A rental firm hires out equipment to foundries, steel yards and machine shops. It needs a battery-powered rail transfer cart that carries crane-loaded moulds, coils and machines between bays. Hirers change often and treat the units roughly, so a cart must survive careless loading, need no trained driver, and be repairable with ordinary tools. One person walks beside it and controls it remotely, with a wired control as backup.

It must stop by itself for a person ahead and before the track ends. Its warning must be seen and heard from every side. It works in gritty halls with some blown-in rain. A flat battery must be exchangeable with the cart on its rails and the load still aboard. Depots move carts with a 2.5 t crane and four hooks on a spreader frame. This is a middle-priced product: cost matters, but days off hire matter more.

| Need | Target or limit |
|---|---|
| Payload | 10 t |
| Load's centre | within 100 mm across and 200 mm along of the deck's middle |
| Load's footprint | as short as 1 m; up to a quarter of the load on one 100 × 100 mm foot, even at the deck's edge |
| Deck | at least 2.7 × 1.4 m, nothing above it, at most 550 mm over the rail |
| Overall size | at most 3.7 × 1.85 m |
| Cart mass with battery | at most 2.5 t |
| Track | 24 kg/m light rail, 107 mm high, 51 mm head, 700 mm between heads, slope up to 0.5 % |
| Speed, laden | at least 18 m/min; creep at most 5 m/min |
| Emergency stop, laden | within 0.25 m |
| Running time | 4 h per charge, from the depots' 48 V chargers |
| Free floor for battery exchange | 1.3 m, on one side |
| Towing | 12 kN pull at either end |
| Volume | 100 a year |

# The design

**What ten tonnes does to one wheel**

I allow 2.26 t for the cart, so 12.26 t rolls. With the load at its worst permitted place, one wheel carries 98.1 × 0.633 × 0.595 + 5.5 = 42.5 kN. On the 31 mm flat of the rail head, a 300 mm wheel sees 0.418 × √(42,500 × 206,000 / (31 × 150)) = 574 MPa of contact pressure. Quenched and tempered 42CrMo4 suits that. The wheels are sand-cast, with one inner flange and 5 mm of play a side.

**A low deck over a narrow track**

The height is a stack: axle 150 above the rail, wheel box 168, its top 15, shim 2, pad 25, beam 120 and deck 10, which makes 490 mm. A 400 mm wheel would add about 100 and break the limit. A 250 mm wheel would put the axle gear's grease pan 18 mm below the rail head, where it would strike any floor crossing.

Two S355 box beams, 200 × 120 × 8, run almost directly over the rails. Beams at the deck's edges would support edge loads better, but each wheel would then twist the frame with 42.5 × 0.32 = 14 kNm. With the payload on 1 m at mid-length and 100 mm off centre, one beam takes 24.8 kNm / 183 cm³ = 136 MPa, ignoring the deck's help.

Cross members and outriggers stand 450 mm apart under a 10 mm S235 deck. Over the electrical cabinet the ribs can be only 50 mm deep, so two 20 mm S355 ribs stand 300 apart there. I estimate 197 MPa in them under an edge foot, still to be load-tested.

**Wheels that don't depend on a perfect frame**

Each wheel runs between two spherical roller bearings in its own welded box, which unbolts with four M20. Cantilevered wheels would be cheaper, but would bend their axles and mountings at every rail joint. Shear blocks on the pads keep braking forces off the bolts once their 0.5 mm play is taken up.

A single driven axle would force four bearings in two bolted boxes into one line. I use two half axles and a bought gear coupling that accepts 3 mm of offset. The idle wheels have separate stub axles.

**One motor, one driven axle**

Starting in one second needs 12.26 × 0.337 = 4.1 kN. Rolling resistance, assumed at 1 %, adds 1.2 kN and the slope 0.6 kN: 5.9 kN in all. A 1.5 kW, 1,500 rpm brushless motor gives 9.55 N m, or 1.5 times that briefly. Through 69.85:1 at 92 % it gives 614 N m at the axle, 921 peak, which is 4.1 and 6.1 kN at the rail. The margin is thin, so a laden uphill start may take slightly over a second.

A worm reducer at 70 % would peak at 4.7 kN and fail to make that start. Three spur stages do it: 17/99, 17/70 and 23/67 teeth. Driving both axles is unnecessary. With the load shifted away from the driven wheels they still carry 51 kN, and at 0.15 friction they grip with 7.6 kN.

The first two stages run in oil in a cast-iron case bolted to the right front box. The last runs in grease inside that box, so its gear sits beside the wheel it drives. Two NJ208 roller bearings carry the overhung pinion. I estimate 23 kN on the harder-loaded one if the brake drops at speed, against its static capacity of 53 kN, still to be tested.

**Stopping before anything is hit**

A spring-applied 16 N m brake on the motor's tail gives 16 × 69.85 / 0.15 = 7.5 kN at the rail. Allowing 65 ms for it to set, the laden cart stops in about 0.12 m, even downhill. Ordinary stops are made by the motor, which saves the brake's lining.

A limit switch meets a floor cam 250 mm before each track stop, and the cart ramps down in 0.337 / 2 = 0.17 m. Buffers stand behind that. Each end has a photoelectric sensor with 3 m reach under a steel hood. A blocked sensor or limit switch bars only its own direction, so the cart can always back away.

**A battery that leaves sideways**

A hatch in the deck would be blocked by the load and would have to carry its feet. Instead, four 12 V, 150 Ah lead-acid batteries sit in a drawer between the axles. They are heavier than lithium, but cheap and replaceable anywhere.

The drawer rolls 1,109 mm out through the left skirt on four track rollers, until every battery and the fuse stand outside. Going home, ramps lift its front onto two fixed rollers and level it before the plug engages. The cart's supply therefore parts without anyone touching a cable; the links between the batteries stay live and must be undone with care. Each battery needs one keyed, finger-safe two-pole plug, on tails fitted at the depot, and the drawer a fixed loom that links all four, so that no live pole is bared beside the cart and no battery can be shorted by its own tails. Four M10 bolts close the hatch.

**Cables and controls out of reach**

Controls and electronics share a two-door cabinet in the right skirt, sealed with foam. Battery leads are 16 mm² and motor phases 10 mm². Cables leave by glands at the back and cross the frame through grommets; the battery lead to the door-mounted disconnect has a slack loop at the hinge. The red mushroom disconnect also makes the charging socket dead.

**Making a hundred a year**

Frame and box plates are laser-cut and welded, which needs jigs but no dies. Box sides are bored in line after welding, because welding moves them. The wheels, eight bearing housings and two reducer halves are sand-cast: patterns are affordable at this volume, and the shapes would otherwise need much welding or cutting. Gears are hobbed with straight teeth, so they slide into mesh. Cabinet sheet is folded with small radii.

**Assembly and repair**

The frame is welded upside down and painted. Each pressed wheel and axle enters its box from below through slots, followed by housings and bearings. Reducer, coupling and both driven boxes join into one wheelset, which bolts up under the frame with the two idle boxes. The cabinet arrives wired, and the drawer goes in last. In service, the brake and then the motor draw off between the boxes, and every wheel bearing has a grease nipple in its cover.

**Check against the brief**

The model that follows still lacks four changes this text calls for: the scanners, the battery plugs with their loom, the narrower deck, and the grease pan's scrapers. The first three guard people, so it can't be released without them.

- Payload and footprint: beams meet it at 136 MPa, against a yield of 355; missed for one or two feet landing first at the deck's edge, which tip the cart, as worked out below; single feet, at the edge and between ribs, to be load-tested.
- Deck: met, 3.0 × 1.6 m and still so once narrowed to 1.4 m, clear on top, 490 mm high.
- Overall size: met, 3.36 m over the tow lugs and 1.67 m over the disconnect knob and the left lamp's guard.
- Mass: 2.26 t estimated, to be weighed.
- Track: met, with wheels placed for the 700 mm gauge; climbing the slope takes 1.8 of the steady 4.1 kN.
- Speed: met, 1,500 / 69.85 × π × 0.3 = 20.2 m/min; creep is set to 4.
- Emergency stop: 0.12 m calculated on dry rail; to be tested, since greasy rail will lengthen it.
- Running time: 80 % of 7.2 kWh allows 1.4 kW for four hours, against about 0.6 kW for steady laden rolling. To be tested.
- Charging: met for voltage, 48 V; the circuit is laid out for 25 A, so the chargers' current and plug must be asked of the firm.
- Battery exchange: met for floor, the hatch ends 1.11 m outside the skirt; missed for safety, since the links stay live. Each battery weighs 44.5 kg, too much for one person, so lifting gear has to be chosen. The plugs, tails and loom must fit the 41 mm between the batteries' lids and the beams, and their type and routes have to be worked out.
- Towing: the lug sees 12,000 / (105 × 20) = 5.7 MPa; the welds behind it need a proof pull.
- Warning: met for sight, a light faces every side. One beacon under the far end, safe from loads, would be hidden from the sides by the skirts and from the near end by the cart. So a second hangs under the near end, and a flashing lamp stands between steel wings on the left skirt and on the control door in the right one. To an eye 1.6 m up and 2 m off, the end plate hides a beacon's dome only above 362 − 80 × 1,238 / 2,000 = 312 mm, so 70 of its 85 mm show; the lamps stand 28 mm out from the sides. Whether the light is bright enough in a lit hall, and the sound heard all round, is to be tested.
- Person ahead: missed beside the sensor's line, to be tested on it. Each sensor watches one line, not the full width. A safety laser scanner that covers the full width must replace each one; it costs far more, its field and stop circuit have to be worked out, and its window has to be tried in grit.
- Control: the cart has a radio receiver and a socket for a wired pendant; the two hand units are bought separately, and the radio's range and use by untrained drivers are to be tested.
- Track end: to be tested; ramping down takes 0.17 of the 0.25 m.
- Depot lifting: a rib near each corner takes a hook; to be proof-lifted. The crane has 0.24 t left for the spreader frame, whose weight isn't known yet.
- Grit and blown-in rain: to be tested.
- Repair: ordinary tools take off the motor, the brake and whole wheel boxes; missed for a worn wheel, which needs a press, so depots must stock spare boxes.
- Volume: the processes suit 100 a year.
- Price: not costed.

Two more weak spots remain. The grease pan clears rail-head level by only 7 mm, so wherever the rails are sunk into the floor, the strip beside them must be kept clean. Gritty halls won't ensure that, so the pan needs a scraper at each end. And a 2.5 t foot set down alone at the deck's edge would tip the cart: 24.5 × 0.375 = 9.2 kNm against 22.2 × 0.375 = 8.3 kNm. The deck must be narrowed to 1.4 m, which leaves that foot 24.5 × 0.275 = 6.7 kNm against about 8 from the lighter cart; the cabinet must then be shallower, since a wheel bearing and the drawer's runner keep it from moving, and both the fit of its units and a hard set-down be tried. The drawer's arms, which reach 755 mm from the middle, must be shortened to fit inside a skirt at 687. Two feet landing first on one edge would still tip the cart, with 49 × 0.275 = 13.5 kNm. That stays open: props under the deck's edges must be worked out, or the firm asked whether every crane can lower loads evenly.

design.py (build123d, millimetres) builds the pieces and their assembly, and ends with product, the parts list, where each made piece names the folder of its shop programs. Its other words: bodies: what moves as one, the first standing still; joins: how the copies of a body hold; joints: a tree, each at 0 in the pose drawn; lifts_off: kept on by its weight, or free to be pulled out; stops: copies that meet at the end of a range; couples: gears, screws, belts and cables; followers: pushed along until they touch; cables: drawn only; order: each copy with the way it comes from, and how far; show: about six seconds of the product at work; stands: false if it is held, hung or bolted down; mounted: what a wall, door or bench holds; bends: pressed aside as the other moves; carries: the load of its use; yearly: how many are made in a year; spec: the ratings, loads, sizes and flows of such a product; drives: what moves each axis; tools: tool points with their payload. Part 1 of 4:

FILE: design.py
"""10 t battery rail transfer cart on its track. x across the cart, y along the rails, z up."""
import math

from build123d import *


# ---------------------------------------------------------------- sizes: track
RAIL_H, RAIL_HEAD, RAIL_FOOT, RAIL_WEB = 107, 51, 92, 11  # GB/T 11264 light rail, 24 kg/m
RAIL_HEAD_H, RAIL_TOE = 26, 8
GAUGE = 700
RAIL_X = (GAUGE + RAIL_HEAD) / 2
RAIL_L, RAIL_Y = 7500, 1150
TRAVEL = (-850, 3000)  # between the rail stops
BUFFER_D, BUFFER_L, BUFFER_Z = 100, 100, RAIL_H + 110
CAM_T, CAM_TOP, CAM_FLAT, CAM_RAMP, CAM_FOOT = 6, RAIL_H + 15, 300, 60, 70
CAM_BEND_R, CAM_DROP, CAM_EARLY = 8, 20, 100  # a switch trips 250 before its stop; the cart ramps down in 170
CAM_ANCHORS = [(48, y) for y in (-150, 150)]

# ---------------------------------------------------------------- sizes: frame
DECK_L, DECK_W, DECK_T, DECK_LIP = 3000, 1600, 10, 5
DECK_STRIP = 100  # welded on and ground flush, since plate is cut 1500 wide at most
DECK_Z = RAIL_H + 490
UNDER_Z = DECK_Z - DECK_T
SKIRT_T, SKIRT_H, SKIRT_CUTBACK = 8, 315, 150
END_T, END_H = 10, 225
SKIRT_X, END_Y = DECK_W / 2 - DECK_LIP, DECK_L / 2 - DECK_LIP  # outer faces
INSIDE_X, INSIDE_Y = SKIRT_X - SKIRT_T, END_Y - END_T
BEAM_X, BEAM_W, BEAM_H, BEAM_WALL, BEAM_R = 371, 200, 120, 8, 16
BEAM_Z = UNDER_Z - BEAM_H
BEAM_HOLE_Y = 1400  # the sensor cable leaves the beam here
RIB_PITCH = 450  # cross members and outriggers
RIB_YS = [RIB_PITCH * (k - 2.5) for k in range(6)]
RIB_T, CHANNEL_FLANGE, STRINGER_T = 8, 55, 15
CROSS_L, OUTRIGGER_L = 2 * BEAM_X - BEAM_W, INSIDE_X - BEAM_X - BEAM_W / 2
OUTRIGGER_H, OUTRIGGER_TOE, SNIPE = 200, 50, 15
CABINET_RIB_T, CABINET_RIB_PITCH = 20, 300  # two ribs over the cabinet, each for a quarter of the payload at the deck's edge
CABINET_NOTCH, CABINET_HAUNCH = (135, 50, 40), 60  # where the notch starts, the depth left and its radius; the length at full depth
WAY_D, WAY_XS, OUTRIGGER_WAY = 25, (-180, -130, 130, 180), 60  # cable ways
WAY_Z = UNDER_Z - BEAM_H / 2
HANGER_X, HANGER_EDGE = 370, 25  # the cables cross under the right beam here
LIFT_Y, LIFT_T, LIFT_W, LIFT_H, LIFT_TOP, LIFT_R = 1305, 15, 145, 95, 15, 15
HOOK_D, HOOK_BAR = 60, 30
TOW_W, TOW_H, TOW_T = 170, 110, 20  # let into the deck's lip, and flush with its top
GUSSET_H, GUSSET_X = 150, 70  # from the tow plate to the first cross member
LUG_W, LUG_OUT, LUG_HOLE, LUG_DROP = 150, 88, 45, 48
LUG_BLEND, LUG_TOE = 8, 3  # its sides flare into the tow plate
PAD_L, PAD_W, PAD_T, SHIM_T, SHEAR, SHEAR_L, SHEAR_PLAY = 750, 160, 25, 2, 20, 100, 0.5
PAD_BOLTS = [(y, x) for y in (-305, 305) for x in (-50, 50)]
SIGN, SIGN_Y, SIGN_DROP = (875, 195, 1.5), -142, 110

# ---------------------------------------------------------------- sizes: wheel boxes
WHEEL_D, FLANGE_D, TREAD_W, FLANGE_T, FLANGE_PLAY = 300, 340, 70, 20, 5
AXLE_Y, AXLE_Z = 1050, RAIL_H + WHEEL_D / 2
BOX_W, BOX_L, SIDE_T, BOX_END_T, BOX_END_IN = 222, 540, 20, 10, 8
BOX_LOW, BELLY_LOW, BELLY_FLAT, BELLY_SLOPE = 100, 122, 115, 40  # below and from the axle
TOP_L, TOP_W, TOP_T, TOP_WINDOW = 680, 206, 15, (160, 100)
TOP_Z = BEAM_Z - PAD_T - SHIM_T - TOP_T
BOX_HIGH = TOP_Z - AXLE_Z
BOX_IN, BOX_OUT = BEAM_X - BOX_W / 2, BEAM_X + BOX_W / 2
BOX_FACE = BOX_L / 2 - BOX_END_IN
PAN_GAP, PAN_KEEL, PAN_YS, PAN_THREAD = 3, 90, (-240, -180, 180, 240), 12  # the grease pan of the last gear stage
PAN_FOAM_W, PAN_FOAM_T, PAN_FOAM_SHUT = 15, 3, 2  # its gasket: width, free and fitted thickness
PAN_LUG, PAN_LUG_T, PAN_LUG_X = 30, 10, 345  # two lugs carry its outer edge
INNER_CHEEK_DROP, PARTITION_T, HUB_GAP = 55, 3, 2
GEAR_NIPPLE = (128, -40)  # beside the axle gear's teeth
AXLE_SLOT = 96  # the pressed wheel and half axle go in from below

# ---------------------------------------------------------------- sizes: wheelsets
PRESS, BEARING_FIT = 0.06, 0.02  # s6 and m6 on the shaft
SLIP, SPIGOT_PLAY = 0.03, 0.1  # clearance of ground and of cut faces
BALL_FIT = 0.01  # k5 on the shaft
SEAT_PLAY = 0.02  # H7 round an outer ring, so that it slides in and can float
BEARING_22216 = (80, 140, 33)  # ISO 15
AXLE_SEAL, COVER_SEAL = (90, 110, 12), (70, 90, 10)  # DIN 3760
AXLE_CLIP = (76.5, 2.5, 2.65)  # DIN 471: groove, ring, slot
WHEEL_BORE, HUB_D, HUB_L, HUB_PROUD = 90, 140, 110, 3
RIM_D, WEB = 240, (38, 68)
HUB_X = GAUGE / 2 - FLANGE_PLAY - FLANGE_T - HUB_PROUD
COLLAR_D, COLLAR_L = 108, 10
AXLE_CENTRE, SHAFT_CENTRE = 8, 5  # depth of the centre holes
AXLE_FROM, AXLE_NOSE = 120, 8  # each wheel has an axle of its own, for the lathe
HOUSING_SPIGOT, HOUSING_IN, HOUSING_FLANGE, HOUSING_FLANGE_T = 165, SIDE_T, 222, 15
HOUSING_D, HOUSING_OUT, HOUSING_SEAT, HOUSING_PCD, COVER_PCD = 176, 38, -2, 198, 158
RING_T, RING_BORE = 3, 126
COVER_SPIGOT, COVER_ROOM, BLIND_T, SEALED_T, NIPPLE_R = 4, 4, 12, 17, 54
RIM_NIPPLE_Z, RIM_THREAD, GREASE_WAY = 10, 8, 4  # a seal cover is greased from its rim, outside the axle guard
FIXED_X = BOX_OUT + HOUSING_SEAT  # inboard face of the outer bearing
FLOATING_X = BOX_IN - HOUSING_SEAT - RING_T / 2 - BEARING_22216[2]
AXLE_TO = FIXED_X + BEARING_22216[2] + AXLE_NOSE
STUB_FROM = FLOATING_X - AXLE_NOSE
COUPLING_BORE, COUPLING_HUB, COUPLING_HUB_L, COUPLING_TEETH = 60, 88, 70, (98, 16)  # teeth 256 apart take up 3 of offset at 0.75 degrees
COUPLING_D, COUPLING_L, COUPLING_SCREW_X = 110, 300, 168
GUARD_HALF, GUARD_SEAM, GUARD_TAB = 68, 1, (40, 22)  # two halves round the driven axle
GUARD_X = BOX_IN - HOUSING_OUT - SEALED_T
WHEEL_KEY, GEAR_KEY, COUPLING_KEY = (25, 14, 100), (25, 14, 140), (18, 11, 63)  # DIN 6885 A
KEYWAY = {6: (3.5, 2.8), 8: (4, 3.3), 10: (5, 3.3), 18: (7, 4.4), 25: (9, 5.4)}  # width: depth in shaft, in hub
KEY_END = HUB_X + HUB_L - 3
COUPLING_KEY_X = AXLE_FROM + COUPLING_HUB_L / 2 - 1

# ---------------------------------------------------------------- sizes: reducer (z from the motor flange toward the right wheel)
PINION_Z, FIRST_MODULE, FIRST_WHEEL_Z, SECOND_MODULE, SECOND_WHEEL_Z = 17, 1.5, 99, 2, 70
FINAL_MODULE, FINAL_PINION_Z, AXLE_GEAR_Z = 4, 23, 67
BACKLASH = 0.04  # of the module, on each gear
RATIO = FIRST_WHEEL_Z * SECOND_WHEEL_Z / PINION_Z**2 * AXLE_GEAR_Z / FINAL_PINION_Z
COUNTER = SECOND_MODULE * (PINION_Z + SECOND_WHEEL_Z) / 2  # the countershaft lies above the motor axis
FINAL_CENTRES = FINAL_MODULE * (FINAL_PINION_Z + AXLE_GEAR_Z) / 2
DRIVE_DROP = 10
DRIVE_AHEAD = math.sqrt(FINAL_CENTRES**2 - DRIVE_DROP**2)
AXLE_GEAR_W, AXLE_GEAR_HUB = 30, 5
MOTOR_FLANGE, MOTOR_PCD, MOTOR_SPIGOT, MOTOR_SHAFT, MOTOR_SHAFT_L = 200, 165, 130, 24, 50  # IEC 60072 B5, FF165
MOTOR_D, MOTOR_L, MOTOR_FLANGE_T, MOTOR_TAIL = 140, 180, 12, 20  # brake, then motor, draw off between the wheel boxes
TERMINAL_BOX, TERMINAL_Z, TERMINAL_PITCH = (70, 40, 110), -105, 26
MOTOR_TURN = -45  # a flange bolt lies level with the axis, so the terminal box leans toward the axle
BRAKE_D, BRAKE_L, BRAKE_PCD = 128, 48.4, 112
BELL_D, BELL_FLANGE_T, BELL_BOSS, BELL_BOSS_L, BELL_RECESS = 156, 14, 24, 34, 4
BELL_MOUTH, BELL_ROOM, BELL_HUB, BELL_HUB_Z, BELL_FLOOR = 120, 138, 90, 38, 98
SPLIT, GASKET_T, JOINT_T, JOINT_R, JOINT_BOLT_R = 120, 0.5, 14, 102, 93
BELL_FACE = SPLIT - GASKET_T
JOINT_BOLTS = [(JOINT_BOLT_R * math.cos(a), JOINT_BOLT_R * math.sin(a) + COUNTER * (a < math.pi)) for a in (math.radians(22.5 + 45 * k) for k in range(8))]
DOWELS, DOWEL_D = [(side * 95.5, COUNTER / 2) for side in (-1, 1)], 6
CASE_R, CASE_WALL, CASE_FLOOR, CASE_BOSS_Z, CASE_BOSS, COUNTER_BOSS = 87, 8, 218, 203, 106, 76
FOOT_T, FOOT_HALF, FOOT_HIGH, FOOT_R, FOOT_SCALLOP = 30, 90, 180, 10, 114
FOOT_BOLTS = [(x, y) for x in (-76, 76) for y in (-76, 158)]
CASE_SPIGOT, CASE_END = 105, BOX_IN + 18
CASE_RIB = (8, 60)  # thickness and length, behind the joint flange
PLUG_Z, PLUG_BOSS, PLUG_R, OIL_LEVEL = 156, 30, 92, 35
PLUG_D, PLUG_PITCH, PLUG_DRILL, PLUG_THREAD = 16, 1.5, 14.5, 16  # DIN 908 M16 x 1.5, whose ring seals on a faced boss
BEARING_6008, BEARING_6205 = (40, 68, 15), (25, 52, 15)  # ISO 15
BEARING_NJ208 = (40, 80, 18)  # an opposed pair, C0 53 kN, for the overhung pinion's 23 kN when the brake drops at speed
INPUT_SEAL, OUTPUT_SEAL = (40, 62, 7), (50, 72, 8)  # DIN 3760
INPUT_BEARINGS, COUNTER_BEARINGS, OUTPUT_BEARINGS = (45, 88), (104, 203), (210, 249)  # their motor-side faces
INPUT_SEAL_Z = 107
INPUT_CLIP, OUTPUT_CLIP, WHEEL_CLIP = (71, 2.5, 2.65), (83.5, 2.5, 2.65), (33, 1.5, 1.6)  # DIN 472, 472, 471
INPUT_FROM, INPUT_BORE_L, INPUT_TEETH = 6, 54, (135, 157)
INPUT_KEYWAY, KEYWAY_RELIEF = 36, (32, 8)  # the slotting tool runs out in a groove
FIRST_WHEEL = dict(at=137, teeth=18, length=27, bore=28, hub=44, key=(8, 7, 22))
SECOND_WHEEL = dict(at=166, teeth=30, length=44, bore=35, hub=50, key=(10, 8, 40))
COUNTER_TEETH = (FIRST_WHEEL["at"] + FIRST_WHEEL["length"], 198)
OUTPUT_FROM, OUTPUT_TEETH = 161, (HUB_X - AXLE_GEAR_HUB - AXLE_GEAR_W - 1, HUB_X - AXLE_GEAR_HUB + 1)
MOTOR_KEY, MOTOR_KEY_Z, BRAKE_KEY = (8, 7, 40), 27, (6, 6, 20)

# ---------------------------------------------------------------- sizes: battery drawer (y from its middle)
BATTERY, POLE_X, POLE_Y, POLE_D, POLE_H = (483, 170, 240), 200, 45, 20, 12
POCKET, STOP_X, MAT = BATTERY[1] + 5, 150, (474, 160, 5)  # a block is sold within 2 of its sizes
BATTERY_PITCH = POCKET + SHEAR
TRAY_T, TRAY_R, TRAY_W, TRAY_H, TRAY_LIP = 4, 5, 500, 270, 50
TRAY_L = 4 * BATTERY_PITCH - SHEAR + 2 * TRAY_T
TRAY_Y, TRAY_Z = -120, RAIL_H + 70
CLAMP_L, CLAMP_W, CLAMP_H, CLAMP_WALL, TIE_L = 300, 40, 20, 3, 280
BATTERY_TOP = TRAY_Z + TRAY_T + MAT[2] + BATTERY[2]
RUNNER_H, RUNNER_FLANGE, RUNNER_T, RUNNER_PLAY = 50, 25, 5, 2  # DIN 1026 channel
TRACK_ROLLER, ROLLER_STUD, ROLLER_THREAD, ROLLER_WASHER_T = (35, 19.6), (16, 32.5), 17, 3  # KR35
ARM_H, ARM_T, ARM_TOP, ARM_END = 70, 15, BEAM_Z - 6, 755
RAMP_RISE, RAMP_L, RAMP_FLAT = 8, 120, 65  # under each arm: it climbs a roller on the skirt, and levels the drawer before the plug engages
REST_IN, REST_OUT, REST_H = 30, 8, 50  # that roller: from the skirt, from the arm's outer face, and the height of its bracket
REST_Z = ARM_TOP - ARM_H - RAMP_RISE - TRACK_ROLLER[0] / 2
ARM_Y = TRAY_L / 2 + ARM_T  # outer face
RUNNER_Y = ARM_Y + RUNNER_PLAY + RUNNER_FLANGE  # back of the web
ARM_ROLLERS = [(330, BEAM_Z - RUNNER_H + RUNNER_T + TRACK_ROLLER[0] / 2), (730, BEAM_Z - RUNNER_T - TRACK_ROLLER[0] / 2)]  # x, z: they bear down and up
ARM_STOP = (330, BEAM_Z - RUNNER_H - 14)  # a screw's head meets the skirt after 1109, with every battery and the fuse outside
HATCH_L, HATCH_T, HATCH_LOW, HATCH_TOP, HATCH_GAP, HATCH_GRIP = 950, 4, UNDER_Z - SKIRT_H, BEAM_Z + 23, 4, (120, 32)
HATCH_BOLTS = [(y, z) for y in (-450, 450) for z in (HATCH_LOW + 28, HATCH_TOP - 20)]
HATCH_HOLE, HATCH_WASHER = 14, (10.5, 30, 2.5)  # 2 of play all round, under an ISO 7093 washer
HATCH_GRIPS = [(y, HATCH_TOP - 60) for y in (-220, 220)]
PLUG_PLATE_LOW, PLUG_PLATE_TOP, CONNECTOR_Z, FUSE_Y = 330, BEAM_Z - 10, 367, 200
CONNECTOR, CONNECTOR_SCREW, CONNECTOR_NOSE, CONNECTOR_ENTRY, CONNECTOR_GAP = (64, 40, 50), 42, (52, 28, 20), 34, 2
FUSE, FUSE_SCREW = (78, 32, 44), 47

# ---------------------------------------------------------------- sizes: cabinet (x along the cart, y up, z out of the skirt)
CABINET_Y, CABINET_Z = 695, RAIL_H + 307
SHEET_T, SHEET_R, CORNER_GAP = 2, 2, 0.3
FRONT, OPENING, SKIRT_CUTOUT = (790, 280), (710, 230), (730, 248)
SHELL = (724, OPENING[1] + 2 * SHEET_T, 180)
FRONT_STUDS = [(x, y) for x in (-380, 380) for y in (-100, 100)]
DOOR_GAP, DOOR_PLAY, WASHER_T = 2.5, 1, 1.6
DOOR = ((OPENING[0] - 3 * DOOR_GAP) / 2, OPENING[1] - 2 * WASHER_T - DOOR_PLAY, 26)
DOOR_X = (DOOR[0] + DOOR_GAP) / 2
HINGE_IN, HINGE_Z, ROD_D, ROD_HOLE = 9, -7, 8, 8.4
HINGE_X = DOOR_X + DOOR[0] / 2 - HINGE_IN
DOOR_SWING = 103
STRIP, MULLION = (20, 40, 1.5), (20, 10)
FOAM_W, FOAM_T, FOAM_SHUT, SEAL_FRAME_T = 12, 10, 7.5, 3  # the latch draws the rims of both doors into foam, all round
SEAL_Z = SHEET_T - DOOR[2] - FOAM_SHUT
WINDOW = (OPENING[0] - 2 * FOAM_W, OPENING[1] - 2 * FOAM_W)
MULLION_Z = SEAL_Z - MULLION[1] / 2
LATCH, LATCH_HOLE = (45, -8), 19.3
DISCONNECT, KEY_SWITCH, LAMP, PENDANT, METER = (-262, 23), (-170, 23), (-85, 23), (-218, -58), (-140, -58)
CONTROL_HOLE, METER_HOLE, DISCONNECT_HOLE, DISCONNECT_SCREWS = 22.5, 52.5, 12, 34
LAMP_GUARD, LAMP_GUARD_L, LAMP_GUARD_T, LAMP_L = (76, 34), 60, 4, 49  # the guard's wings stand 6 prouder than the lens
SIDE_LAMP = (-600, -135)  # on the left skirt, seen from outside
GLAND_XS, GLAND_YS, GLAND_HOLE = (-325, -285, -245), (-85, -47, -9, 29, 67), 20.5
AERIAL_X, AERIAL_Z = 270, -140  # it hangs from the cabinet's floor to below the skirt
PANEL, PANEL_X, PANEL_T, PANEL_SPACER = (570, 202), 55, 4, 9  # the mounting plate
PANEL_BOLTS = [(x, y) for x in (-215, 328) for y in (-90, 90)]
PANEL_Z = SHEET_T - SHELL[2] + PANEL_SPACER + PANEL_T
FOOT = 4  # thickness under the screws of each unit on the mounting plate
UNITS = {  # centre on the mounting plate, and screw holes about it
    "Charge fuse": ((-198, 10), [(0, -47), (0, 47)]),
    "Control fuse": ((-138, 50), [(0, -30), (0, 30)]),
    "Contactor": ((-138, -45), [(0, -35), (0, 35)]),
    "Controller": ((-35, 0), [(x, y) for x in (-50, 50) for y in (-82, 82)]),
    "Precharge resistor": ((56, -35), [(x, y) for x in (-18.5, 18.5) for y in (-14.5, 14.5)]),
    "Converter": ((95, 62), [(-48, 0), (48, 0)]),
    "Receiver": ((236, 48), [(-72, 0), (72, 0)]),
}
BOARD, BOARD_AT, STANDOFF_L = (170, 100, 1.6), (172, -50), 10
BOARD_HOLES = [(x, y) for x in (-80, 0, 80) for y in (-45, 45)]
EDGE_ROW, ROW_PITCH = 41, 20  # an MSTB 2,5 plug is 15 across its row
BOARD_PLUGS = {  # centre of each pluggable terminal
    **{name: (x, EDGE_ROW) for name, x in (("supply", -66), ("door", -32), ("coil", 17.5), ("controller", 52.5))},
    **{name: (x, EDGE_ROW - ROW_PITCH) for name, x in (("charger", -38), ("precharge", -18), ("radio", 57))},
    **{name: (x, -EDGE_ROW) for name, x in (("far limit", -66), ("near limit", -50), ("beacon", -34), ("brake", -18), ("near sensor", 22), ("far sensor", 52))},
}

# ---------------------------------------------------------------- sizes: sensors and fittings
SENSOR_X, SENSOR_DROP, SENSOR, SENSOR_SCREW, SENSOR_WAY = -326, 85, (26, 50, 62), 21, 12
HOOD_W, HOOD_H, HOOD_OUT, HOOD_EAR = 68, 60, 75, 24
HOOD_SCREWS = [(x, y) for x in (-48, 48) for y in (-20, 14)]
SOCKET_Y, SOCKET_DROP, SOCKET, SOCKET_CUTOUT, SOCKET_SCREW = -615, 92, (30, 66), (21, 41), 27
BRACKET_T = 5
BEACON_X, BEACON_Z, BEACON_OUT, BEACON_BRACKET, BEACON_PCD = -130, RAIL_H + 275, 70, (120, 130), 70
SWITCH_LANE, SWITCH_OUT, SWITCH_W, SWITCH_SCREW = 69, 45, 28, 12
SWITCH_Z, SWITCH_STROKE, SWITCH_BRACKET, SWITCH_SLOT = RAIL_H + 95, 8, (70, 70), 30
PITCH = {3: 0.5, 4: 0.7, 5: 0.8, 6: 1, 8: 1.25, 10: 1.5, 12: 1.75, 20: 2.5}  # ISO coarse threads
CLEAR = {3: 3.4, 4: 4.5, 5: 5.5, 6: 6.6, 8: 9, 10: 11, 12: 13.5, 20: 22}  # ISO 273
STUD_HOLE = 8
GLAND_LEVELS = [CABINET_Z + y for y in GLAND_YS]
BATTERY_LEAD_Z = BATTERY_TOP + POLE_H / 2

UP = (Align.CENTER, Align.CENTER, Align.MIN)
DOWN = (Align.CENTER, Align.CENTER, Align.MAX)


# ---------------------------------------------------------------- shared sketches and features
def outline(points, plane=Plane.XY):
    """A polygon of (u, v) or (u, v, corner radius)."""
    with BuildSketch(plane) as sketch:
        Polygon(*[p[:2] for p in points], align=None)
        for u, v, radius in (p for p in points if len(p) == 3):
            fillet(sketch.vertices().sort_by_distance((u, v, 0))[0], radius)
    return sketch.sketch


def half_section(points):
    """The (radius, z) section of a turned piece."""
    return outline(points, Plane.XZ)


def stepped(start, steps, lead=1):
    """The (radius, z) outside of a shaft, from (diameter, up to z) steps, with a lead-in on every edge."""
    points, sizes = [], [0, *(d for d, _ in steps), 0]
    for k, (d, end) in enumerate(steps):
        first, last = (min(lead, max(d - other, 0) / 4) for other in (sizes[k], sizes[k + 2]))
        points += [(d / 2 - first, start), (d / 2, start + first)] if first else [(d / 2, start)]
        points += [(d / 2, end - last), (d / 2 - last, end)] if last else [(d / 2, end)]
        start = end
    return points


def shaft_section(points):
    return half_section([(0, points[0][1]), *points, (0, points[-1][1])])


def centred_section(points, depth):
    """A shaft's section with a 60 degree centre hole in each end."""
    start, end, mouth = points[0][1], points[-1][1], depth * math.tan(math.radians(30))
    return half_section([(0, start + depth), (mouth, start), *points, (mouth, end), (0, end - depth)])


def bore_edge(d, start, end, lead=1):
    """The (radius, z) wall of a plain bore with a lead-in at both ends."""
    return [(d / 2 + lead, start), (d / 2, start + lead), (d / 2, end - lead), (d / 2 + lead, end)]


def circle_of(pcd, count=4, first=45):
    return [(pcd / 2 * math.cos(a), pcd / 2 * math.sin(a)) for a in (math.radians(first + 360 * k / count) for k in range(count))]


def obround(radius, z):
    """The outline round the motor axis and the countershaft."""
    with BuildSketch(Plane.XY.offset(z)) as sketch:
        with Locations((0, COUNTER / 2)):
            SlotCenterToCenter(COUNTER, 2 * radius, rotation=90)
    return sketch.sketch


def tap_drill(d):
    return round(d - PITCH[d] + 0.01, 1)


def drill_depth(d, thread):
    return thread + 3 * PITCH[d]


def blind_tapped(d, thread):
    """Cuts a blind tapped hole below each active location."""
    Cylinder(d / 2, thread, align=DOWN, mode=Mode.SUBTRACT)
    Cylinder(tap_drill(d) / 2, drill_depth(d, thread), align=DOWN, mode=Mode.SUBTRACT)


def hub_keyway(bore, width):
    """Cuts a DIN 6885 keyway through a hub, toward +x; its corner radius is left out"""
    Box(bore / 2 + KEYWAY[width][1], width, 1000, align=(Align.MIN, Align.CENTER, Align.CENTER), mode=Mode.SUBTRACT)


def key_seat(d, z, key):
    """The floor of a DIN 6885 keyway in a shaft, toward +x."""
    with BuildSketch(Plane((d / 2 - KEYWAY[key[0]][0], 0, z), (0, 0, 1), (1, 0, 0))) as sketch:
        SlotOverall(key[2], key[0])
    return sketch.sketch


def groove(inner, outer, z, width):
    """Cuts a ring groove from z upward."""
    revolve(half_section([(inner / 2, z), (outer / 2, z), (outer / 2, z + width), (inner / 2, z + width)]), Axis.Z, mode=Mode.SUBTRACT)


def tip_d(module, teeth):
    return module * (teeth + 2)


def tooth_gaps(module, teeth, z):
    """The gaps of a 20 degree involute gear that has a tooth on +x."""
    pitch, pressure = module * teeth / 2, math.radians(20)
    base, root, tip = pitch * math.cos(pressure), pitch - 1.25 * module, pitch + 1.1 * module
    involute = lambda angle: math.tan(angle) - angle
    half_gap = lambda r: (math.pi / 2 + BACKLASH) / teeth - involute(pressure) + involute(math.acos(min(base / r, 1)))
    nose = module / 4  # the hob's tip radius, which generates the root fillet
    depth = pitch - root - nose
    land = module * (math.pi / 4 + BACKLASH / 2) - (pitch - root) * math.tan(pressure) - nose * math.tan(math.pi / 4 - pressure / 2)

    def root_point(angle):
        u, v = depth / math.tan(angle) + nose * math.cos(angle), pitch - depth - nose * math.sin(angle)
        return math.hypot(u, v), math.atan2(u, v) - (depth / math.tan(angle) - land) / pitch

    start = root_point(pressure)[0]
    polar = [*[root_point(math.radians(a)) for a in (90, 55, 38, 28)], *[(r, half_gap(r)) for r in (start + (tip - start) * k / 4 for k in range(5))]]
    flank = [(r * math.cos(a), r * math.sin(a)) for r, a in polar]
    with BuildSketch() as gap:
        with BuildLine():
            Spline(*flank)
            mirror(about=Plane.XZ)
            Line(flank[0], (flank[0][0], -flank[0][1]))
            ThreePointArc(flank[-1], (tip, 0), (flank[-1][0], -flank[-1][1]))
        make_face()
    with BuildSketch(Plane.XY.offset(z)) as gaps:
        with PolarLocations(0, teeth, start_angle=180 / teeth):
            add(gap.sketch)
    return gaps.sketch


def channel(width, depth, t, r, plane):
    """The section of a folded U that opens toward +v, its back on v = 0."""
    w = width / 2
    return outline([(-w, depth), (-w, 0, r + t), (w, 0, r + t), (w, depth), (w - t, depth), (w - t, t, r), (t - w, t, r), (t - w, depth)], plane)


def rolled_channel(width, flange, t):
    """The section of a channel bar along x, its back on z = 0."""
    w = width / 2
    return outline([(-w, 0), (w, 0), (w, flange), (w - t, flange), (w - t, t), (t - w, t), (t - w, flange), (-w, flange)], Plane.YZ)


def pan(width, height, depth):
    """A sheet with four folded sides and closed corners: its back on z = 0, open toward +z."""
    bend = SHEET_R + SHEET_T
    with BuildPart() as part:
        extrude(channel(width, depth, SHEET_T, SHEET_R, Plane.XZ), height / 2 - bend, both=True)
        extrude(channel(height, depth, SHEET_T, SHEET_R, Plane.YZ), width / 2 - bend, both=True)
        with Locations(*[(side * (width - SHEET_T) / 2, 0, bend) for side in (-1, 1)]):
            Box(SHEET_T, height - 2 * (SHEET_T + CORNER_GAP), depth - bend, align=UP)
        with Locations(*[(0, side * (height - SHEET_T) / 2, bend) for side in (-1, 1)]):
            Box(width - 2 * (SHEET_T + CORNER_GAP), SHEET_T, depth - bend, align=UP)
    return part.part


def plain_plate(length, width, t, holes=(), d=0):
    with BuildPart() as plate:
        Box(length, width, t, align=UP)
        if holes:
            with Locations(*holes):
                Hole(d / 2)
    return plate.part


def plain_ring(bore, outside, height):
    with BuildPart() as ring:
        Cylinder(outside / 2, height, align=UP)
        Hole(bore / 2)
    return ring.part


# ---------------------------------------------------------------- frame
def make_deck_plate():
    with BuildPart() as deck:
        Box(DECK_L, DECK_W - DECK_STRIP, DECK_T, align=UP)
        with Locations(*[(end * DECK_L / 2, DECK_STRIP / 2) for end in (-1, 1)]):
            Box(2 * DECK_LIP, TOW_W, DECK_T, align=UP, mode=Mode.SUBTRACT)
    return deck.part


def make_deck_strip():
    return plain_plate(DECK_L, DECK_STRIP, DECK_T)


def plain_skirt():
    knee = END_Y - SKIRT_CUTBACK
    with BuildPart() as skirt:
        extrude(outline([(-END_Y, 0), (-END_Y, -END_H), (-knee, -SKIRT_H), (knee, -SKIRT_H), (END_Y, -END_H), (END_Y, 0)]), SKIRT_T)
        with BuildSketch():  # windows for the crane hooks
            with Locations(*[(end * LIFT_Y, -LIFT_TOP - LIFT_H / 2) for end in (-1, 1)]):
                RectangleRounded(LIFT_W, LIFT_H, LIFT_R)
        extrude(amount=SKIRT_T, mode=Mode.SUBTRACT)
    return skirt.part


HATCH_TAPS = [(y - TRAY_Y, z - UNDER_Z) for y, z in HATCH_BOLTS]


def make_left_skirt():
    with BuildPart() as skirt:
        add(plain_skirt())
        with BuildSketch():  # the drawer's opening, which is wider where the rollers go in
            with Locations((-TRAY_Y, -BEAM_H)):
                Rectangle(2 * (ARM_Y + HATCH_GAP), SKIRT_H, align=(Align.CENTER, Align.MAX))
                Rectangle(2 * (RUNNER_Y - RUNNER_T), RUNNER_H - RUNNER_T, align=(Align.CENTER, Align.MAX))
        extrude(amount=SKIRT_T, mode=Mode.SUBTRACT)
        with Locations(*HATCH_TAPS):
            Hole(10 / 2)
        with Locations(SIDE_LAMP):
            Hole(CONTROL_HOLE / 2)
    return skirt.part


SOCKET_SCREWS = [(SOCKET_Y, side * SOCKET_SCREW - SOCKET_DROP) for side in (-1, 1)]


def make_right_skirt():
    with BuildPart() as skirt:
        add(plain_skirt())
        with BuildSketch():
            with Locations((CABINET_Y, CABINET_Z - UNDER_Z)):
                RectangleRounded(*SKIRT_CUTOUT, 4)
                with Locations(*FRONT_STUDS):
                    Circle(STUD_HOLE / 2)
            with Locations((SOCKET_Y, -SOCKET_DROP)):
                RectangleRounded(*SOCKET_CUTOUT, 2)
        extrude(amount=SKIRT_T, mode=Mode.SUBTRACT)
        with Locations(*SOCKET_SCREWS):
            Hole(4 / 2)
    return skirt.part


def make_sign_plate():
    return plain_plate(*SIGN)


END_TAPS = {
    5: [(SENSOR_X + x, y - SENSOR_DROP) for x, y in HOOD_SCREWS],
    4: [(SENSOR_X + side * SENSOR_SCREW, -SENSOR_DROP) for side in (-1, 1)],
}


def make_end_plate():
    with BuildPart() as plate:
        Box(2 * INSIDE_X, END_H, END_T, align=(Align.CENTER, Align.MAX, Align.MIN))
        with Locations((SENSOR_X, -SENSOR_DROP)):
            Hole(SENSOR_WAY / 2)
        for thread, places in END_TAPS.items():
            with Locations(*places):
                Hole(thread / 2)
    return plate.part


def make_main_beam():
    with BuildPart() as beam:
        with BuildSketch(Plane.YZ):
            RectangleRounded(BEAM_W, BEAM_H, BEAM_R)
            RectangleRounded(BEAM_W - 2 * BEAM_WALL, BEAM_H - 2 * BEAM_WALL, BEAM_R - BEAM_WALL, mode=Mode.SUBTRACT)
        extrude(amount=INSIDE_Y, both=True)
        with Locations(Plane((BEAM_HOLE_Y, BEAM_W / 2, 0), z_dir=(0, 1, 0))):
            Hole(WAY_D / 2, 2 * BEAM_WALL)
    return beam.part


def make_cross_member():
    with BuildPart() as member:
        extrude(rolled_channel(BEAM_H, CHANNEL_FLANGE, RIB_T), CROSS_L / 2, both=True)
        with Locations(*[(x, 0) for x in WAY_XS]):
            Hole(WAY_D / 2)
    return member.part


def make_stringer():
    """Under the middle of the deck; its tongues reach between the flanges of the cross members."""
    end, shoulder, notch = (RIB_PITCH - RIB_T) / 2, RIB_PITCH / 2 - CHANNEL_FLANGE, RIB_T + 1
    half = [(shoulder, 0), (shoulder, -notch, 4), (end, -notch), (end, notch - BEAM_H), (shoulder, notch - BEAM_H, 4), (shoulder, -BEAM_H)]
    with BuildPart() as stringer:
        extrude(outline([*half, *[(-p[0], *p[1:]) for p in half[::-1]]]), STRINGER_T)
    return stringer.part


RIB_ROOT = [(OUTRIGGER_L - SNIPE, 0), (SNIPE, 0), (0, -SNIPE), (0, -BEAM_H)]  # corners sniped to clear the long welds
RIB_TOE = [(OUTRIGGER_L - OUTRIGGER_TOE, -OUTRIGGER_H), (OUTRIGGER_L, -OUTRIGGER_H)]


def make_outrigger():
    with BuildPart() as rib:
        extrude(outline([*RIB_ROOT, *RIB_TOE, (OUTRIGGER_L, -SNIPE)]), RIB_T)
        with Locations((OUTRIGGER_WAY, WAY_Z - UNDER_Z)):
            Hole(WAY_D / 2)
    return rib.part


def make_cabinet_outrigger():
    start, depth, radius = CABINET_NOTCH
    with BuildPart() as rib:
        extrude(outline([*RIB_ROOT, (CABINET_HAUNCH, -BEAM_H), (start, -depth, radius), (OUTRIGGER_L, -depth), (OUTRIGGER_L, -SNIPE)]), CABINET_RIB_T)
    return rib.part


def make_hatch_outrigger():
    with BuildPart() as rib:
        extrude(outline([*RIB_ROOT, (OUTRIGGER_L, -BEAM_H), (OUTRIGGER_L, -SNIPE)]), RIB_T)
    return rib.part


def make_lifting_plate():
    edge, top, low = OUTRIGGER_L + SKIRT_T, -LIFT_TOP - 0.5, -LIFT_TOP - LIFT_H + 0.5
    tongue = [(OUTRIGGER_L, low), (edge, low), (edge, top), (OUTRIGGER_L, top)]  # stands in the middle of the window
    with BuildPart() as plate:
        extrude(outline([*RIB_ROOT, *RIB_TOE, *tongue]), LIFT_T)
        with Locations((edge - HOOK_BAR - HOOK_D / 2, (top + low) / 2)):
            Hole(HOOK_D / 2)
    return plate.part


def make_tow_plate():
    return plain_plate(TOW_W, TOW_H, TOW_T)


def make_tow_lug():
    with BuildPart() as lug:
        with BuildSketch():
            Rectangle(LUG_W, LUG_OUT, align=(Align.CENTER, Align.MIN))
            Rectangle(LUG_W + 2 * LUG_BLEND, LUG_TOE + LUG_BLEND, align=(Align.CENTER, Align.MIN))
            with Locations(*[(side * (LUG_W / 2 + LUG_BLEND), LUG_TOE + LUG_BLEND) for side in (-1, 1)]):
                Circle(LUG_BLEND, mode=Mode.SUBTRACT)
            with Locations((0, LUG_OUT)):
                Circle(LUG_W / 2)
                Circle(LUG_HOLE / 2, mode=Mode.SUBTRACT)
        extrude(amount=TOW_T)
    return lug.part


def make_tow_gusset():
    length = INSIDE_Y - RIB_YS[-1] - RIB_T / 2
    with BuildPart() as gusset:
        extrude(outline([(SNIPE, 0), (0, -SNIPE), (0, -GUSSET_H), (length, -BEAM_H), (length, -SNIPE), (length - SNIPE, 0)]), RIB_T)
    return gusset.part


def hanging_plate(ys, zs):
    """The outline of a plate under the beam that reaches round those places."""
    left, right, low = min(ys) - HANGER_EDGE, max(ys) + HANGER_EDGE, min(zs) - HANGER_EDGE
    return outline([(left, BEAM_Z), (left, low, 15), (right, low, 15), (right, BEAM_Z)])


LANES = [CABINET_Y + x for x in GLAND_XS]
HANGER_WAYS = [(y, z) for y in LANES for z in GLAND_LEVELS[:4]]
BRACKET_TAPS = [(TRAY_Y + side * CONNECTOR_SCREW, CONNECTOR_Z) for side in (-1, 1)]


def make_cable_hanger():
    with BuildPart() as plate:
        extrude(hanging_plate(*zip(*HANGER_WAYS)), RIB_T)
        with Locations(*HANGER_WAYS):
            Hole(WAY_D / 2)
    return plate.part


def make_socket_bracket():
    with BuildPart() as plate:
        extrude(hanging_plate(*zip(*BRACKET_TAPS)), RIB_T)
        with Locations(*BRACKET_TAPS):
            Hole(5 / 2)
    return plate.part


def make_box_pad():
    return plain_plate(PAD_L, PAD_W, PAD_T, PAD_BOLTS, 20)


def make_shear_block():
    return plain_plate(SHEAR_L, SHEAR, SHEAR)


def make_runner():
    with BuildPart() as runner:
        extrude(rolled_channel(RUNNER_H, RUNNER_FLANGE, RUNNER_T), INSIDE_X, both=True)
    return runner.part


def make_beacon_bracket():
    width, length = BEACON_BRACKET
    with BuildPart() as bracket:
        extrude(outline([(-width / 2, BEACON_OUT), (-width / 2, BEACON_OUT - length, 30), (width / 2, BEACON_OUT - length, 30), (width / 2, BEACON_OUT)]), BRACKET_T)
        Hole(16 / 2)
        with Locations(*circle_of(BEACON_PCD, 3, 90)):
            Hole(CLEAR[5] / 2)
    return bracket.part


# ---------------------------------------------------------------- wheel boxes
def make_box_side():
    half = [(BELLY_FLAT, -BELLY_LOW), (BELLY_FLAT + BELLY_SLOPE, -BOX_LOW), (BOX_L / 2, -BOX_LOW), (BOX_L / 2, BOX_HIGH)]
    with BuildPart() as side:
        extrude(outline([*half, *[(-x, y) for x, y in half[::-1]]]), SIDE_T)
        Hole(HOUSING_SPIGOT / 2)
        Box(AXLE_SLOT, BELLY_LOW, SIDE_T, align=(Align.CENTER, Align.MAX, Align.MIN), mode=Mode.SUBTRACT)
        with Locations(*circle_of(HOUSING_PCD)):
            Hole(12 / 2)
    return side.part


DRIVE_TAPS = [(x - DRIVE_AHEAD, y - DRIVE_DROP) for x, y in FOOT_BOLTS]
EDGE_TAPS = [Plane((y, -BOX_LOW, SIDE_T / 2), z_dir=(0, -1, 0)) for y in PAN_YS]


def make_drive_side():
    with BuildPart() as side:
        add(make_box_side())
        with Locations((-DRIVE_AHEAD, -DRIVE_DROP)):
            Hole(CASE_SPIGOT / 2)
        with Locations(*DRIVE_TAPS):
            Hole(10 / 2)
        with Locations(GEAR_NIPPLE):
            Hole(6 / 2)
        with Locations(*EDGE_TAPS):
            blind_tapped(6, PAN_THREAD)
    return side.part


# The last stage runs in 0.3 kg of semi-fluid grease, in a tub whose floor, cheeks and ends are welded tight; the fill stands 17 under its lowest
# opening, the hub's, and a gasket closes its rim against the box. x from the middle of the cart, y and z from the axle.
BOX_ROOM = BOX_FACE - BOX_END_T
PAN_LOW = tip_d(FINAL_MODULE, AXLE_GEAR_Z) / 2 + PAN_GAP
PAN_SLOPE = 45
PAN_SKEW = math.tan(math.radians(PAN_SLOPE / 2))
PAN_KNEE = PAN_KEEL + (PAN_LOW - BOX_LOW) / math.tan(math.radians(PAN_SLOPE))
PAN_IN, PAN_OUT, PAN_END, PAN_EAR = BOX_IN + SIDE_T + PAN_FOAM_SHUT, HUB_X, BOX_FACE - 2, BELLY_FLAT + BELLY_SLOPE + 2
TUB_END, TUB_TOP, PARTITION_X = BOX_ROOM - PAN_FOAM_SHUT, -PAN_FOAM_SHUT, PAN_OUT - SHEET_T
PAN_LUGS = [(PAN_LUG_X, end * (BOX_ROOM - PAN_LUG / 2)) for end in (-1, 1)]
PAN_HOLES = [*[(BOX_IN + SIDE_T / 2, y) for y in PAN_YS], *PAN_LUGS]
PAN_TAB_X, PAN_TAB_Y = PAN_LUG_X + PAN_LUG / 2, BOX_ROOM - PAN_LUG
TUB_FLOOR = [(PAN_KEEL, -PAN_LOW, SHEET_R), (PAN_KNEE, -BOX_LOW, SHEET_R + SHEET_T), (TUB_END, -BOX_LOW)]


def both_ends(half):
    """The corners of an outline that is symmetric about the axle."""
    return [*half, *[(-p[0], *p[1:]) for p in half[::-1]]]


def make_gear_pan():
    t, r, shift = SHEET_T, SHEET_R, SHEET_T * PAN_SKEW
    top = [*TUB_FLOOR[:2], (PAN_END, -BOX_LOW)]
    under = [(PAN_END, -BOX_LOW - t), (PAN_KNEE + shift, -BOX_LOW - t, r), (PAN_KEEL + shift, -PAN_LOW - t, r + t)]
    with BuildPart() as floor:
        extrude(outline(both_ends(top + under), Plane.YZ.offset(BOX_IN)), PAN_TAB_X - BOX_IN, dir=(1, 0, 0))
        with Locations((PAN_IN, 0)):  # round the belly of the box's side
            Box(2 * SIDE_T, 2 * PAN_EAR, 4 * PAN_LOW, align=(Align.MAX, Align.CENTER, Align.CENTER), mode=Mode.SUBTRACT)
        with Locations((PAN_OUT, 0)):  # round the wheel
            Box(BOX_W, 2 * PAN_TAB_Y, 4 * PAN_LOW, align=(Align.MIN, Align.CENTER, Align.CENTER), mode=Mode.SUBTRACT)
        with Locations(*PAN_HOLES):
            Hole(CLEAR[6] / 2)
    return floor.part


def make_inner_cheek():
    with BuildPart() as cheek:
        extrude(outline(both_ends([*TUB_FLOOR, (TUB_END, -INNER_CHEEK_DROP)])), SHEET_T)
    return cheek.part


def make_outer_cheek():
    with BuildPart() as cheek:
        extrude(outline(both_ends([*TUB_FLOOR, (TUB_END, TUB_TOP)])), SHEET_T)
        Hole(HUB_D / 2 + HUB_GAP)
    return cheek.part


def make_pan_end():
    return plain_plate(PAN_OUT - PAN_IN - 2 * SHEET_T, BOX_LOW + TUB_TOP, SHEET_T)


def make_pan_lug():
    return plain_plate(PAN_LUG, PAN_LUG, PAN_LUG_T, [(0, 0)], 6)


def make_pan_gasket():
    """Foam strips, butted and stuck on: along the inner cheek, across and up each end, and on the outer cheek's edge as far as the hub."""
    side, outer, rim, top = PAN_IN - PAN_FOAM_T, PARTITION_X + PARTITION_T, -INNER_CHEEK_DROP, TUB_TOP + PAN_FOAM_T
    upright, low = outer - PAN_FOAM_W, rim - PAN_FOAM_W
    with BuildPart() as gasket:
        with Locations((side, 0, rim)):
            Box(PAN_FOAM_T, TUB_END, PAN_FOAM_W, align=(Align.MIN, Align.MIN, Align.MAX))
        extrude(outline([(side, low), (outer, low), (outer, top), (upright, top), (upright, rim), (side, rim)], Plane.XZ.offset(-TUB_END)), PAN_FOAM_T, dir=(0, 1, 0))
        with Locations((PARTITION_X, TUB_END, TUB_TOP)):
            Box(PARTITION_T, TUB_END - HUB_D / 2 - HUB_GAP, PAN_FOAM_T, align=(Align.MIN, Align.MAX, Align.MIN))
        mirror(about=Plane.XZ)
    return gasket.part


def make_box_partition():
    with BuildPart() as partition:
        Box(2 * BOX_ROOM, BOX_HIGH, PARTITION_T, align=(Align.CENTER, Align.MIN, Align.MIN))
        Hole(HUB_D / 2 + HUB_GAP)
    return partition.part


def make_box_end():
    return plain_plate(BOX_W - 2 * SIDE_T, BOX_LOW + BOX_HIGH, BOX_END_T)


def box_top(width, t):
    with BuildPart() as top:
        with BuildSketch():
            RectangleRounded(TOP_L, width, 10)
            RectangleRounded(*TOP_WINDOW, 15, mode=Mode.SUBTRACT)  # room for the wheel flange
        extrude(amount=t)
        with Locations(*PAD_BOLTS):
            Hole(CLEAR[20] / 2)
    return top.part


def make_box_top():
    return box_top(TOP_W, TOP_T)


def make_shim():
    return box_top(PAD_W, SHIM_T)


def make_switch_bracket():
    length, height = SWITCH_BRACKET
    with BuildPart() as bracket:
        extrude(outline([(0, -height / 2), (length, -height / 2, 6), (length, height / 2, 6), (0, height / 2)]), BRACKET_T)
        with BuildSketch():  # slots to set the height of the roller
            with Locations(*[(SWITCH_OUT + side * SWITCH_SCREW, 0) for side in (-1, 1)]):
                SlotOverall(SWITCH_SLOT, CLEAR[5], rotation=90)
        extrude(amount=BRACKET_T, mode=Mode.SUBTRACT)
    return bracket.part


# ---------------------------------------------------------------- wheelsets
TREAD_FROM = HUB_PROUD + FLANGE_T
TREAD_TO = TREAD_FROM + TREAD_W
WHEEL_BACK = [(HUB_D / 2, 0), (HUB_D / 2 + 4, WEB[0], 10), (RIM_D / 2 - 4, WEB[0], 10), (RIM_D / 2, HUB_PROUD)]  # as cast
WHEEL_FRONT = [(RIM_D / 2, TREAD_TO), (RIM_D / 2 - 4, WEB[1], 10), (HUB_D / 2 + 4, WEB[1], 10), (HUB_D / 2, HUB_L)]  # as cast
WHEEL_RIM = [(FLANGE_D / 2 - 3, HUB_PROUD), (FLANGE_D / 2, HUB_PROUD + 3), (FLANGE_D / 2, TREAD_FROM - 3, 8), (WHEEL_D / 2, TREAD_FROM, 6), (WHEEL_D / 2, TREAD_TO - 3), (WHEEL_D / 2 - 3, TREAD_TO)]


def make_wheel():
    with BuildPart() as wheel:
        revolve(half_section([*WHEEL_BACK, *WHEEL_RIM, *WHEEL_FRONT, *bore_edge(WHEEL_BORE, 0, HUB_L)[::-1]]), Axis.Z)
        hub_keyway(WHEEL_BORE, WHEEL_KEY[0])
    return wheel.part


def axle_steps(driven, geared):
    """Diameter and end of each step, from the middle of the cart outward."""
    seat = BEARING_22216[0] + BEARING_FIT
    return [
        *[(COUPLING_BORE - SLIP, AXLE_FROM + COUPLING_HUB_L), (COVER_SEAL[0] - SLIP, STUB_FROM)] * driven,
        (seat, FLOATING_X + BEARING_22216[2]),
        (AXLE_SEAL[0], HUB_X - (AXLE_GEAR_W + AXLE_GEAR_HUB) * geared),
        (WHEEL_BORE + PRESS, HUB_X + HUB_L),
        (COLLAR_D, HUB_X + HUB_L + COLLAR_L),
        (AXLE_SEAL[0], FIXED_X),
        (seat, AXLE_TO),
    ]

COUPLING_SEAT = (COUPLING_BORE, COUPLING_KEY_X, COUPLING_KEY)
WHEEL_SEAT, GEAR_SEAT = ((WHEEL_BORE, KEY_END - key[2] / 2, key) for key in (WHEEL_KEY, GEAR_KEY))


def axle_keys(driven, geared):
    """Seat diameter, middle and size of each key."""
    return [*[COUPLING_SEAT] * driven, GEAR_SEAT if geared else WHEEL_SEAT]


AXLE_GROOVES = (FLOATING_X - AXLE_CLIP[2], FIXED_X + BEARING_22216[2])


def wheel_axle(driven, geared):
    with BuildPart() as axle:
        revolve(centred_section(stepped(AXLE_FROM if driven else STUB_FROM, axle_steps(driven, geared)), AXLE_CENTRE), Axis.Z)
        for z in AXLE_GROOVES:
            groove(AXLE_CLIP[0], WHEEL_BORE, z, AXLE_CLIP[2])
        for seat in axle_keys(driven, geared):
            extrude(key_seat(*seat), 20, mode=Mode.SUBTRACT)
    return axle.part


def make_half_axle():
    return wheel_axle(driven=True, geared=False)


def make_geared_half_axle():
    return wheel_axle(driven=True, geared=True)


def make_stub_axle():
    return wheel_axle(driven=False, geared=False)


GUARD_HOLES = [Plane((0, 0, GUARD_HALF - COVER_PCD / 2), z_dir=(0, 1, 0))]


def make_axle_guard():
    """Half of a square sleeve, with a tab at each end for a bolt of the seal cover."""
    t, r, bend = SHEET_T, SHEET_R, SHEET_R + SHEET_T
    tab = [(GUARD_X - bend - 1, t), (GUARD_X, t, bend), (GUARD_X, -GUARD_TAB[1]), (GUARD_X - t, -GUARD_TAB[1]), (GUARD_X - t, 0, r), (GUARD_X - bend - 1, 0)]
    with BuildPart() as guard:
        extrude(outline(tab, Plane.YZ), GUARD_TAB[0] / 2, both=True)
        mirror(about=Plane.XZ)
        extrude(channel(2 * GUARD_HALF, GUARD_HALF - GUARD_SEAM / 2, t, r, Plane.XZ), GUARD_X - bend, both=True)
        with Locations(*GUARD_HOLES):
            Hole(CLEAR[8] / 2)
    return guard.part


SEAL_SEAT = AXLE_SEAL[2] + 0.5 - HOUSING_IN
HOUSING_OUTSIDE = stepped(-HOUSING_IN, [(HOUSING_SPIGOT - SPIGOT_PLAY, 0), (HOUSING_FLANGE, HOUSING_FLANGE_T), (HOUSING_D, HOUSING_OUT)])
HOUSING_LIP, HOUSING_SEAT_D = AXLE_SEAL[1] - 10, BEARING_22216[1] + SEAT_PLAY
HOUSING_SEAL_BORE = [*bore_edge(AXLE_SEAL[1], -HOUSING_IN, 0)[:2], (AXLE_SEAL[1] / 2, SEAL_SEAT), (HOUSING_LIP / 2, SEAL_SEAT)]
HOUSING_BORE = [(HOUSING_LIP / 2, HOUSING_SEAT - 2), (RING_BORE / 2, HOUSING_SEAT - 2), (RING_BORE / 2, HOUSING_SEAT), (HOUSING_SEAT_D / 2, HOUSING_SEAT), *bore_edge(HOUSING_SEAT_D, 0, HOUSING_OUT)[2:]]
COVER_THREAD = 16


def make_bearing_housing():
    with BuildPart() as housing:
        revolve(half_section([*HOUSING_OUTSIDE, *(HOUSING_SEAL_BORE + HOUSING_BORE)[::-1]]), Axis.Z)
        with Locations(*circle_of(HOUSING_PCD)):
            Hole(CLEAR[12] / 2)
        with Locations(*[(x, y, HOUSING_OUT) for x, y in circle_of(COVER_PCD, first=0)]):
            blind_tapped(8, COVER_THREAD)
    return housing.part


def cover_outside(t):
    return stepped(-COVER_SPIGOT, [(HOUSING_SEAT_D - SPIGOT_PLAY, 0), (HOUSING_D, t)])


COVER_RECESS = [(RING_BORE / 2, -COVER_SPIGOT), (RING_BORE / 2, COVER_ROOM)]
COVER_LIP, COVER_SEAL_Z = COVER_SEAL[1] - 10, SEALED_T - COVER_SEAL[2] - 0.5
COVER_BORE = [(COVER_LIP / 2, COVER_ROOM), (COVER_LIP / 2, COVER_SEAL_Z), (COVER_SEAL[1] / 2, COVER_SEAL_Z), *bore_edge(COVER_SEAL[1], 0, SEALED_T)[2:]]
NIPPLE_AT = circle_of(2 * NIPPLE_R)[2]
RIM_NIPPLE = Plane((*circle_of(HOUSING_D)[2], RIM_NIPPLE_Z), (0, 0, 1), (*NIPPLE_AT, 0))
RIM_DRILL = HOUSING_D / 2 - NIPPLE_R + GREASE_WAY


def bearing_cover(t, middle):
    with BuildPart() as cover:
        revolve(half_section([*cover_outside(t), *(COVER_RECESS + middle)[::-1]]), Axis.Z)
        with Locations(*circle_of(COVER_PCD, first=0)):
            Hole(CLEAR[8] / 2)
    return cover.part


def make_blind_cover():
    with BuildPart() as cover:
        add(bearing_cover(BLIND_T, [(0, COVER_ROOM), (0, BLIND_T)]))
        with Locations(NIPPLE_AT):
            Hole(6 / 2)
    return cover.part


def make_seal_cover():
    with BuildPart() as cover:
        add(bearing_cover(SEALED_T, COVER_BORE))
        with Locations(RIM_NIPPLE):
            Cylinder(6 / 2, RIM_THREAD, align=DOWN, mode=Mode.SUBTRACT)
            Cylinder(tap_drill(6) / 2, RIM_DRILL, align=DOWN, mode=Mode.SUBTRACT)
        with Locations((*NIPPLE_AT, COVER_ROOM)):
            Cylinder(GREASE_WAY / 2, RIM_NIPPLE_Z - COVER_ROOM, align=UP, mode=Mode.SUBTRACT)
    return cover.part


def make_locating_ring():
    return plain_ring(RING_BORE, BEARING_22216[1] - 0.6, RING_T)


# ---------------------------------------------------------------- gears
AXLE_GEAR = dict(teeth=AXLE_GEAR_W, length=AXLE_GEAR_W + AXLE_GEAR_HUB, bore=WHEEL_BORE, hub=HUB_D, key=GEAR_KEY)


def gear_blank(module, count, size):
    return stepped(0, [(tip_d(module, count), size["teeth"]), (size["hub"], size["length"])], 0.5)


def gear_wheel(module, count, size):
    with BuildPart() as gear:
        revolve(half_section([*gear_blank(module, count, size), *bore_edge(size["bore"], 0, size["length"])[::-1]]), Axis.Z)
        hub_keyway(size["bore"], size["key"][0])
        extrude(tooth_gaps(module, count, 0), size["teeth"], mode=Mode.SUBTRACT)
    return gear.part


def make_axle_gear():
    return gear_wheel(FINAL_MODULE, AXLE_GEAR_Z, AXLE_GEAR)


def make_first_wheel():
    return gear_wheel(FIRST_MODULE, FIRST_WHEEL_Z, FIRST_WHEEL)


def make_second_wheel():
    return gear_wheel(SECOND_MODULE, SECOND_WHEEL_Z, SECOND_WHEEL)


def wheel_seat(size):
    """Seat diameter, middle and size of a gear wheel's key."""
    return size["bore"], size["at"] + size["length"] / 2, size["key"]


INPUT_NECK, COUNTER_NECK = 21, 28.8  # under the pinions' root, for the hob to run out
INPUT_STEPS = [
    (BEARING_6008[0] + BALL_FIT, INPUT_BEARINGS[0] + BEARING_6008[2]),
    (47, INPUT_BEARINGS[1]),
    (BEARING_6008[0] + BALL_FIT, INPUT_SEAL_Z + INPUT_SEAL[2] + 1),
    (INPUT_NECK, INPUT_TEETH[0]),
    (tip_d(FIRST_MODULE, PINION_Z), INPUT_TEETH[1]),
]
COUNTER_STEPS = [
    (BEARING_6205[0] + BALL_FIT, FIRST_WHEEL["at"] + 0.5),
    (FIRST_WHEEL["bore"] + BEARING_FIT, COUNTER_TEETH[0]),
    (tip_d(SECOND_MODULE, PINION_Z), COUNTER_TEETH[1]),
    (COUNTER_NECK, COUNTER_BEARINGS[1]),
    (BEARING_6205[0] + BALL_FIT, COUNTER_BEARINGS[1] + BEARING_6205[2]),
]
OUTPUT_STEPS = [
    (SECOND_WHEEL["bore"] + BEARING_FIT, OUTPUT_BEARINGS[0] + 0.5),
    (BEARING_NJ208[0] + BALL_FIT, OUTPUT_BEARINGS[1] + BEARING_NJ208[2]),
    (OUTPUT_SEAL[0], OUTPUT_TEETH[0]),
    (tip_d(FINAL_MODULE, FINAL_PINION_Z), OUTPUT_TEETH[1]),
]
INPUT_BORE_D = MOTOR_SHAFT + SLIP  # F7: the motor's shaft slides in, and its key drives
INPUT_BORE = [*bore_edge(INPUT_BORE_D, INPUT_FROM, 0, 0.5)[:2], (INPUT_BORE_D / 2, INPUT_FROM + INPUT_BORE_L), (0, INPUT_FROM + INPUT_BORE_L)]


def make_input_shaft():
    with BuildPart() as shaft:
        revolve(half_section([*stepped(INPUT_FROM, INPUT_STEPS, 0.5), (0, INPUT_TEETH[1]), *INPUT_BORE[::-1]]), Axis.Z)
        with Locations((0, 0, INPUT_FROM)):  # for the motor's key
            Box(MOTOR_SHAFT / 2 + KEYWAY[MOTOR_KEY[0]][1], MOTOR_KEY[0], INPUT_KEYWAY, align=(Align.MIN, Align.CENTER, Align.MIN), mode=Mode.SUBTRACT)
        groove(MOTOR_SHAFT, KEYWAY_RELIEF[0], INPUT_FROM + INPUT_KEYWAY, KEYWAY_RELIEF[1])
        extrude(tooth_gaps(FIRST_MODULE, PINION_Z, INPUT_TEETH[0]), INPUT_TEETH[1] - INPUT_TEETH[0], mode=Mode.SUBTRACT)
    return shaft.part


def make_countershaft():
    with BuildPart() as shaft:
        revolve(centred_section(stepped(COUNTER_BEARINGS[0], COUNTER_STEPS, 0.5), SHAFT_CENTRE), Axis.Z)
        extrude(key_seat(*wheel_seat(FIRST_WHEEL)), 10, mode=Mode.SUBTRACT)
        extrude(tooth_gaps(SECOND_MODULE, PINION_Z, COUNTER_TEETH[0]), COUNTER_TEETH[1] - COUNTER_TEETH[0], mode=Mode.SUBTRACT)
    return shaft.part
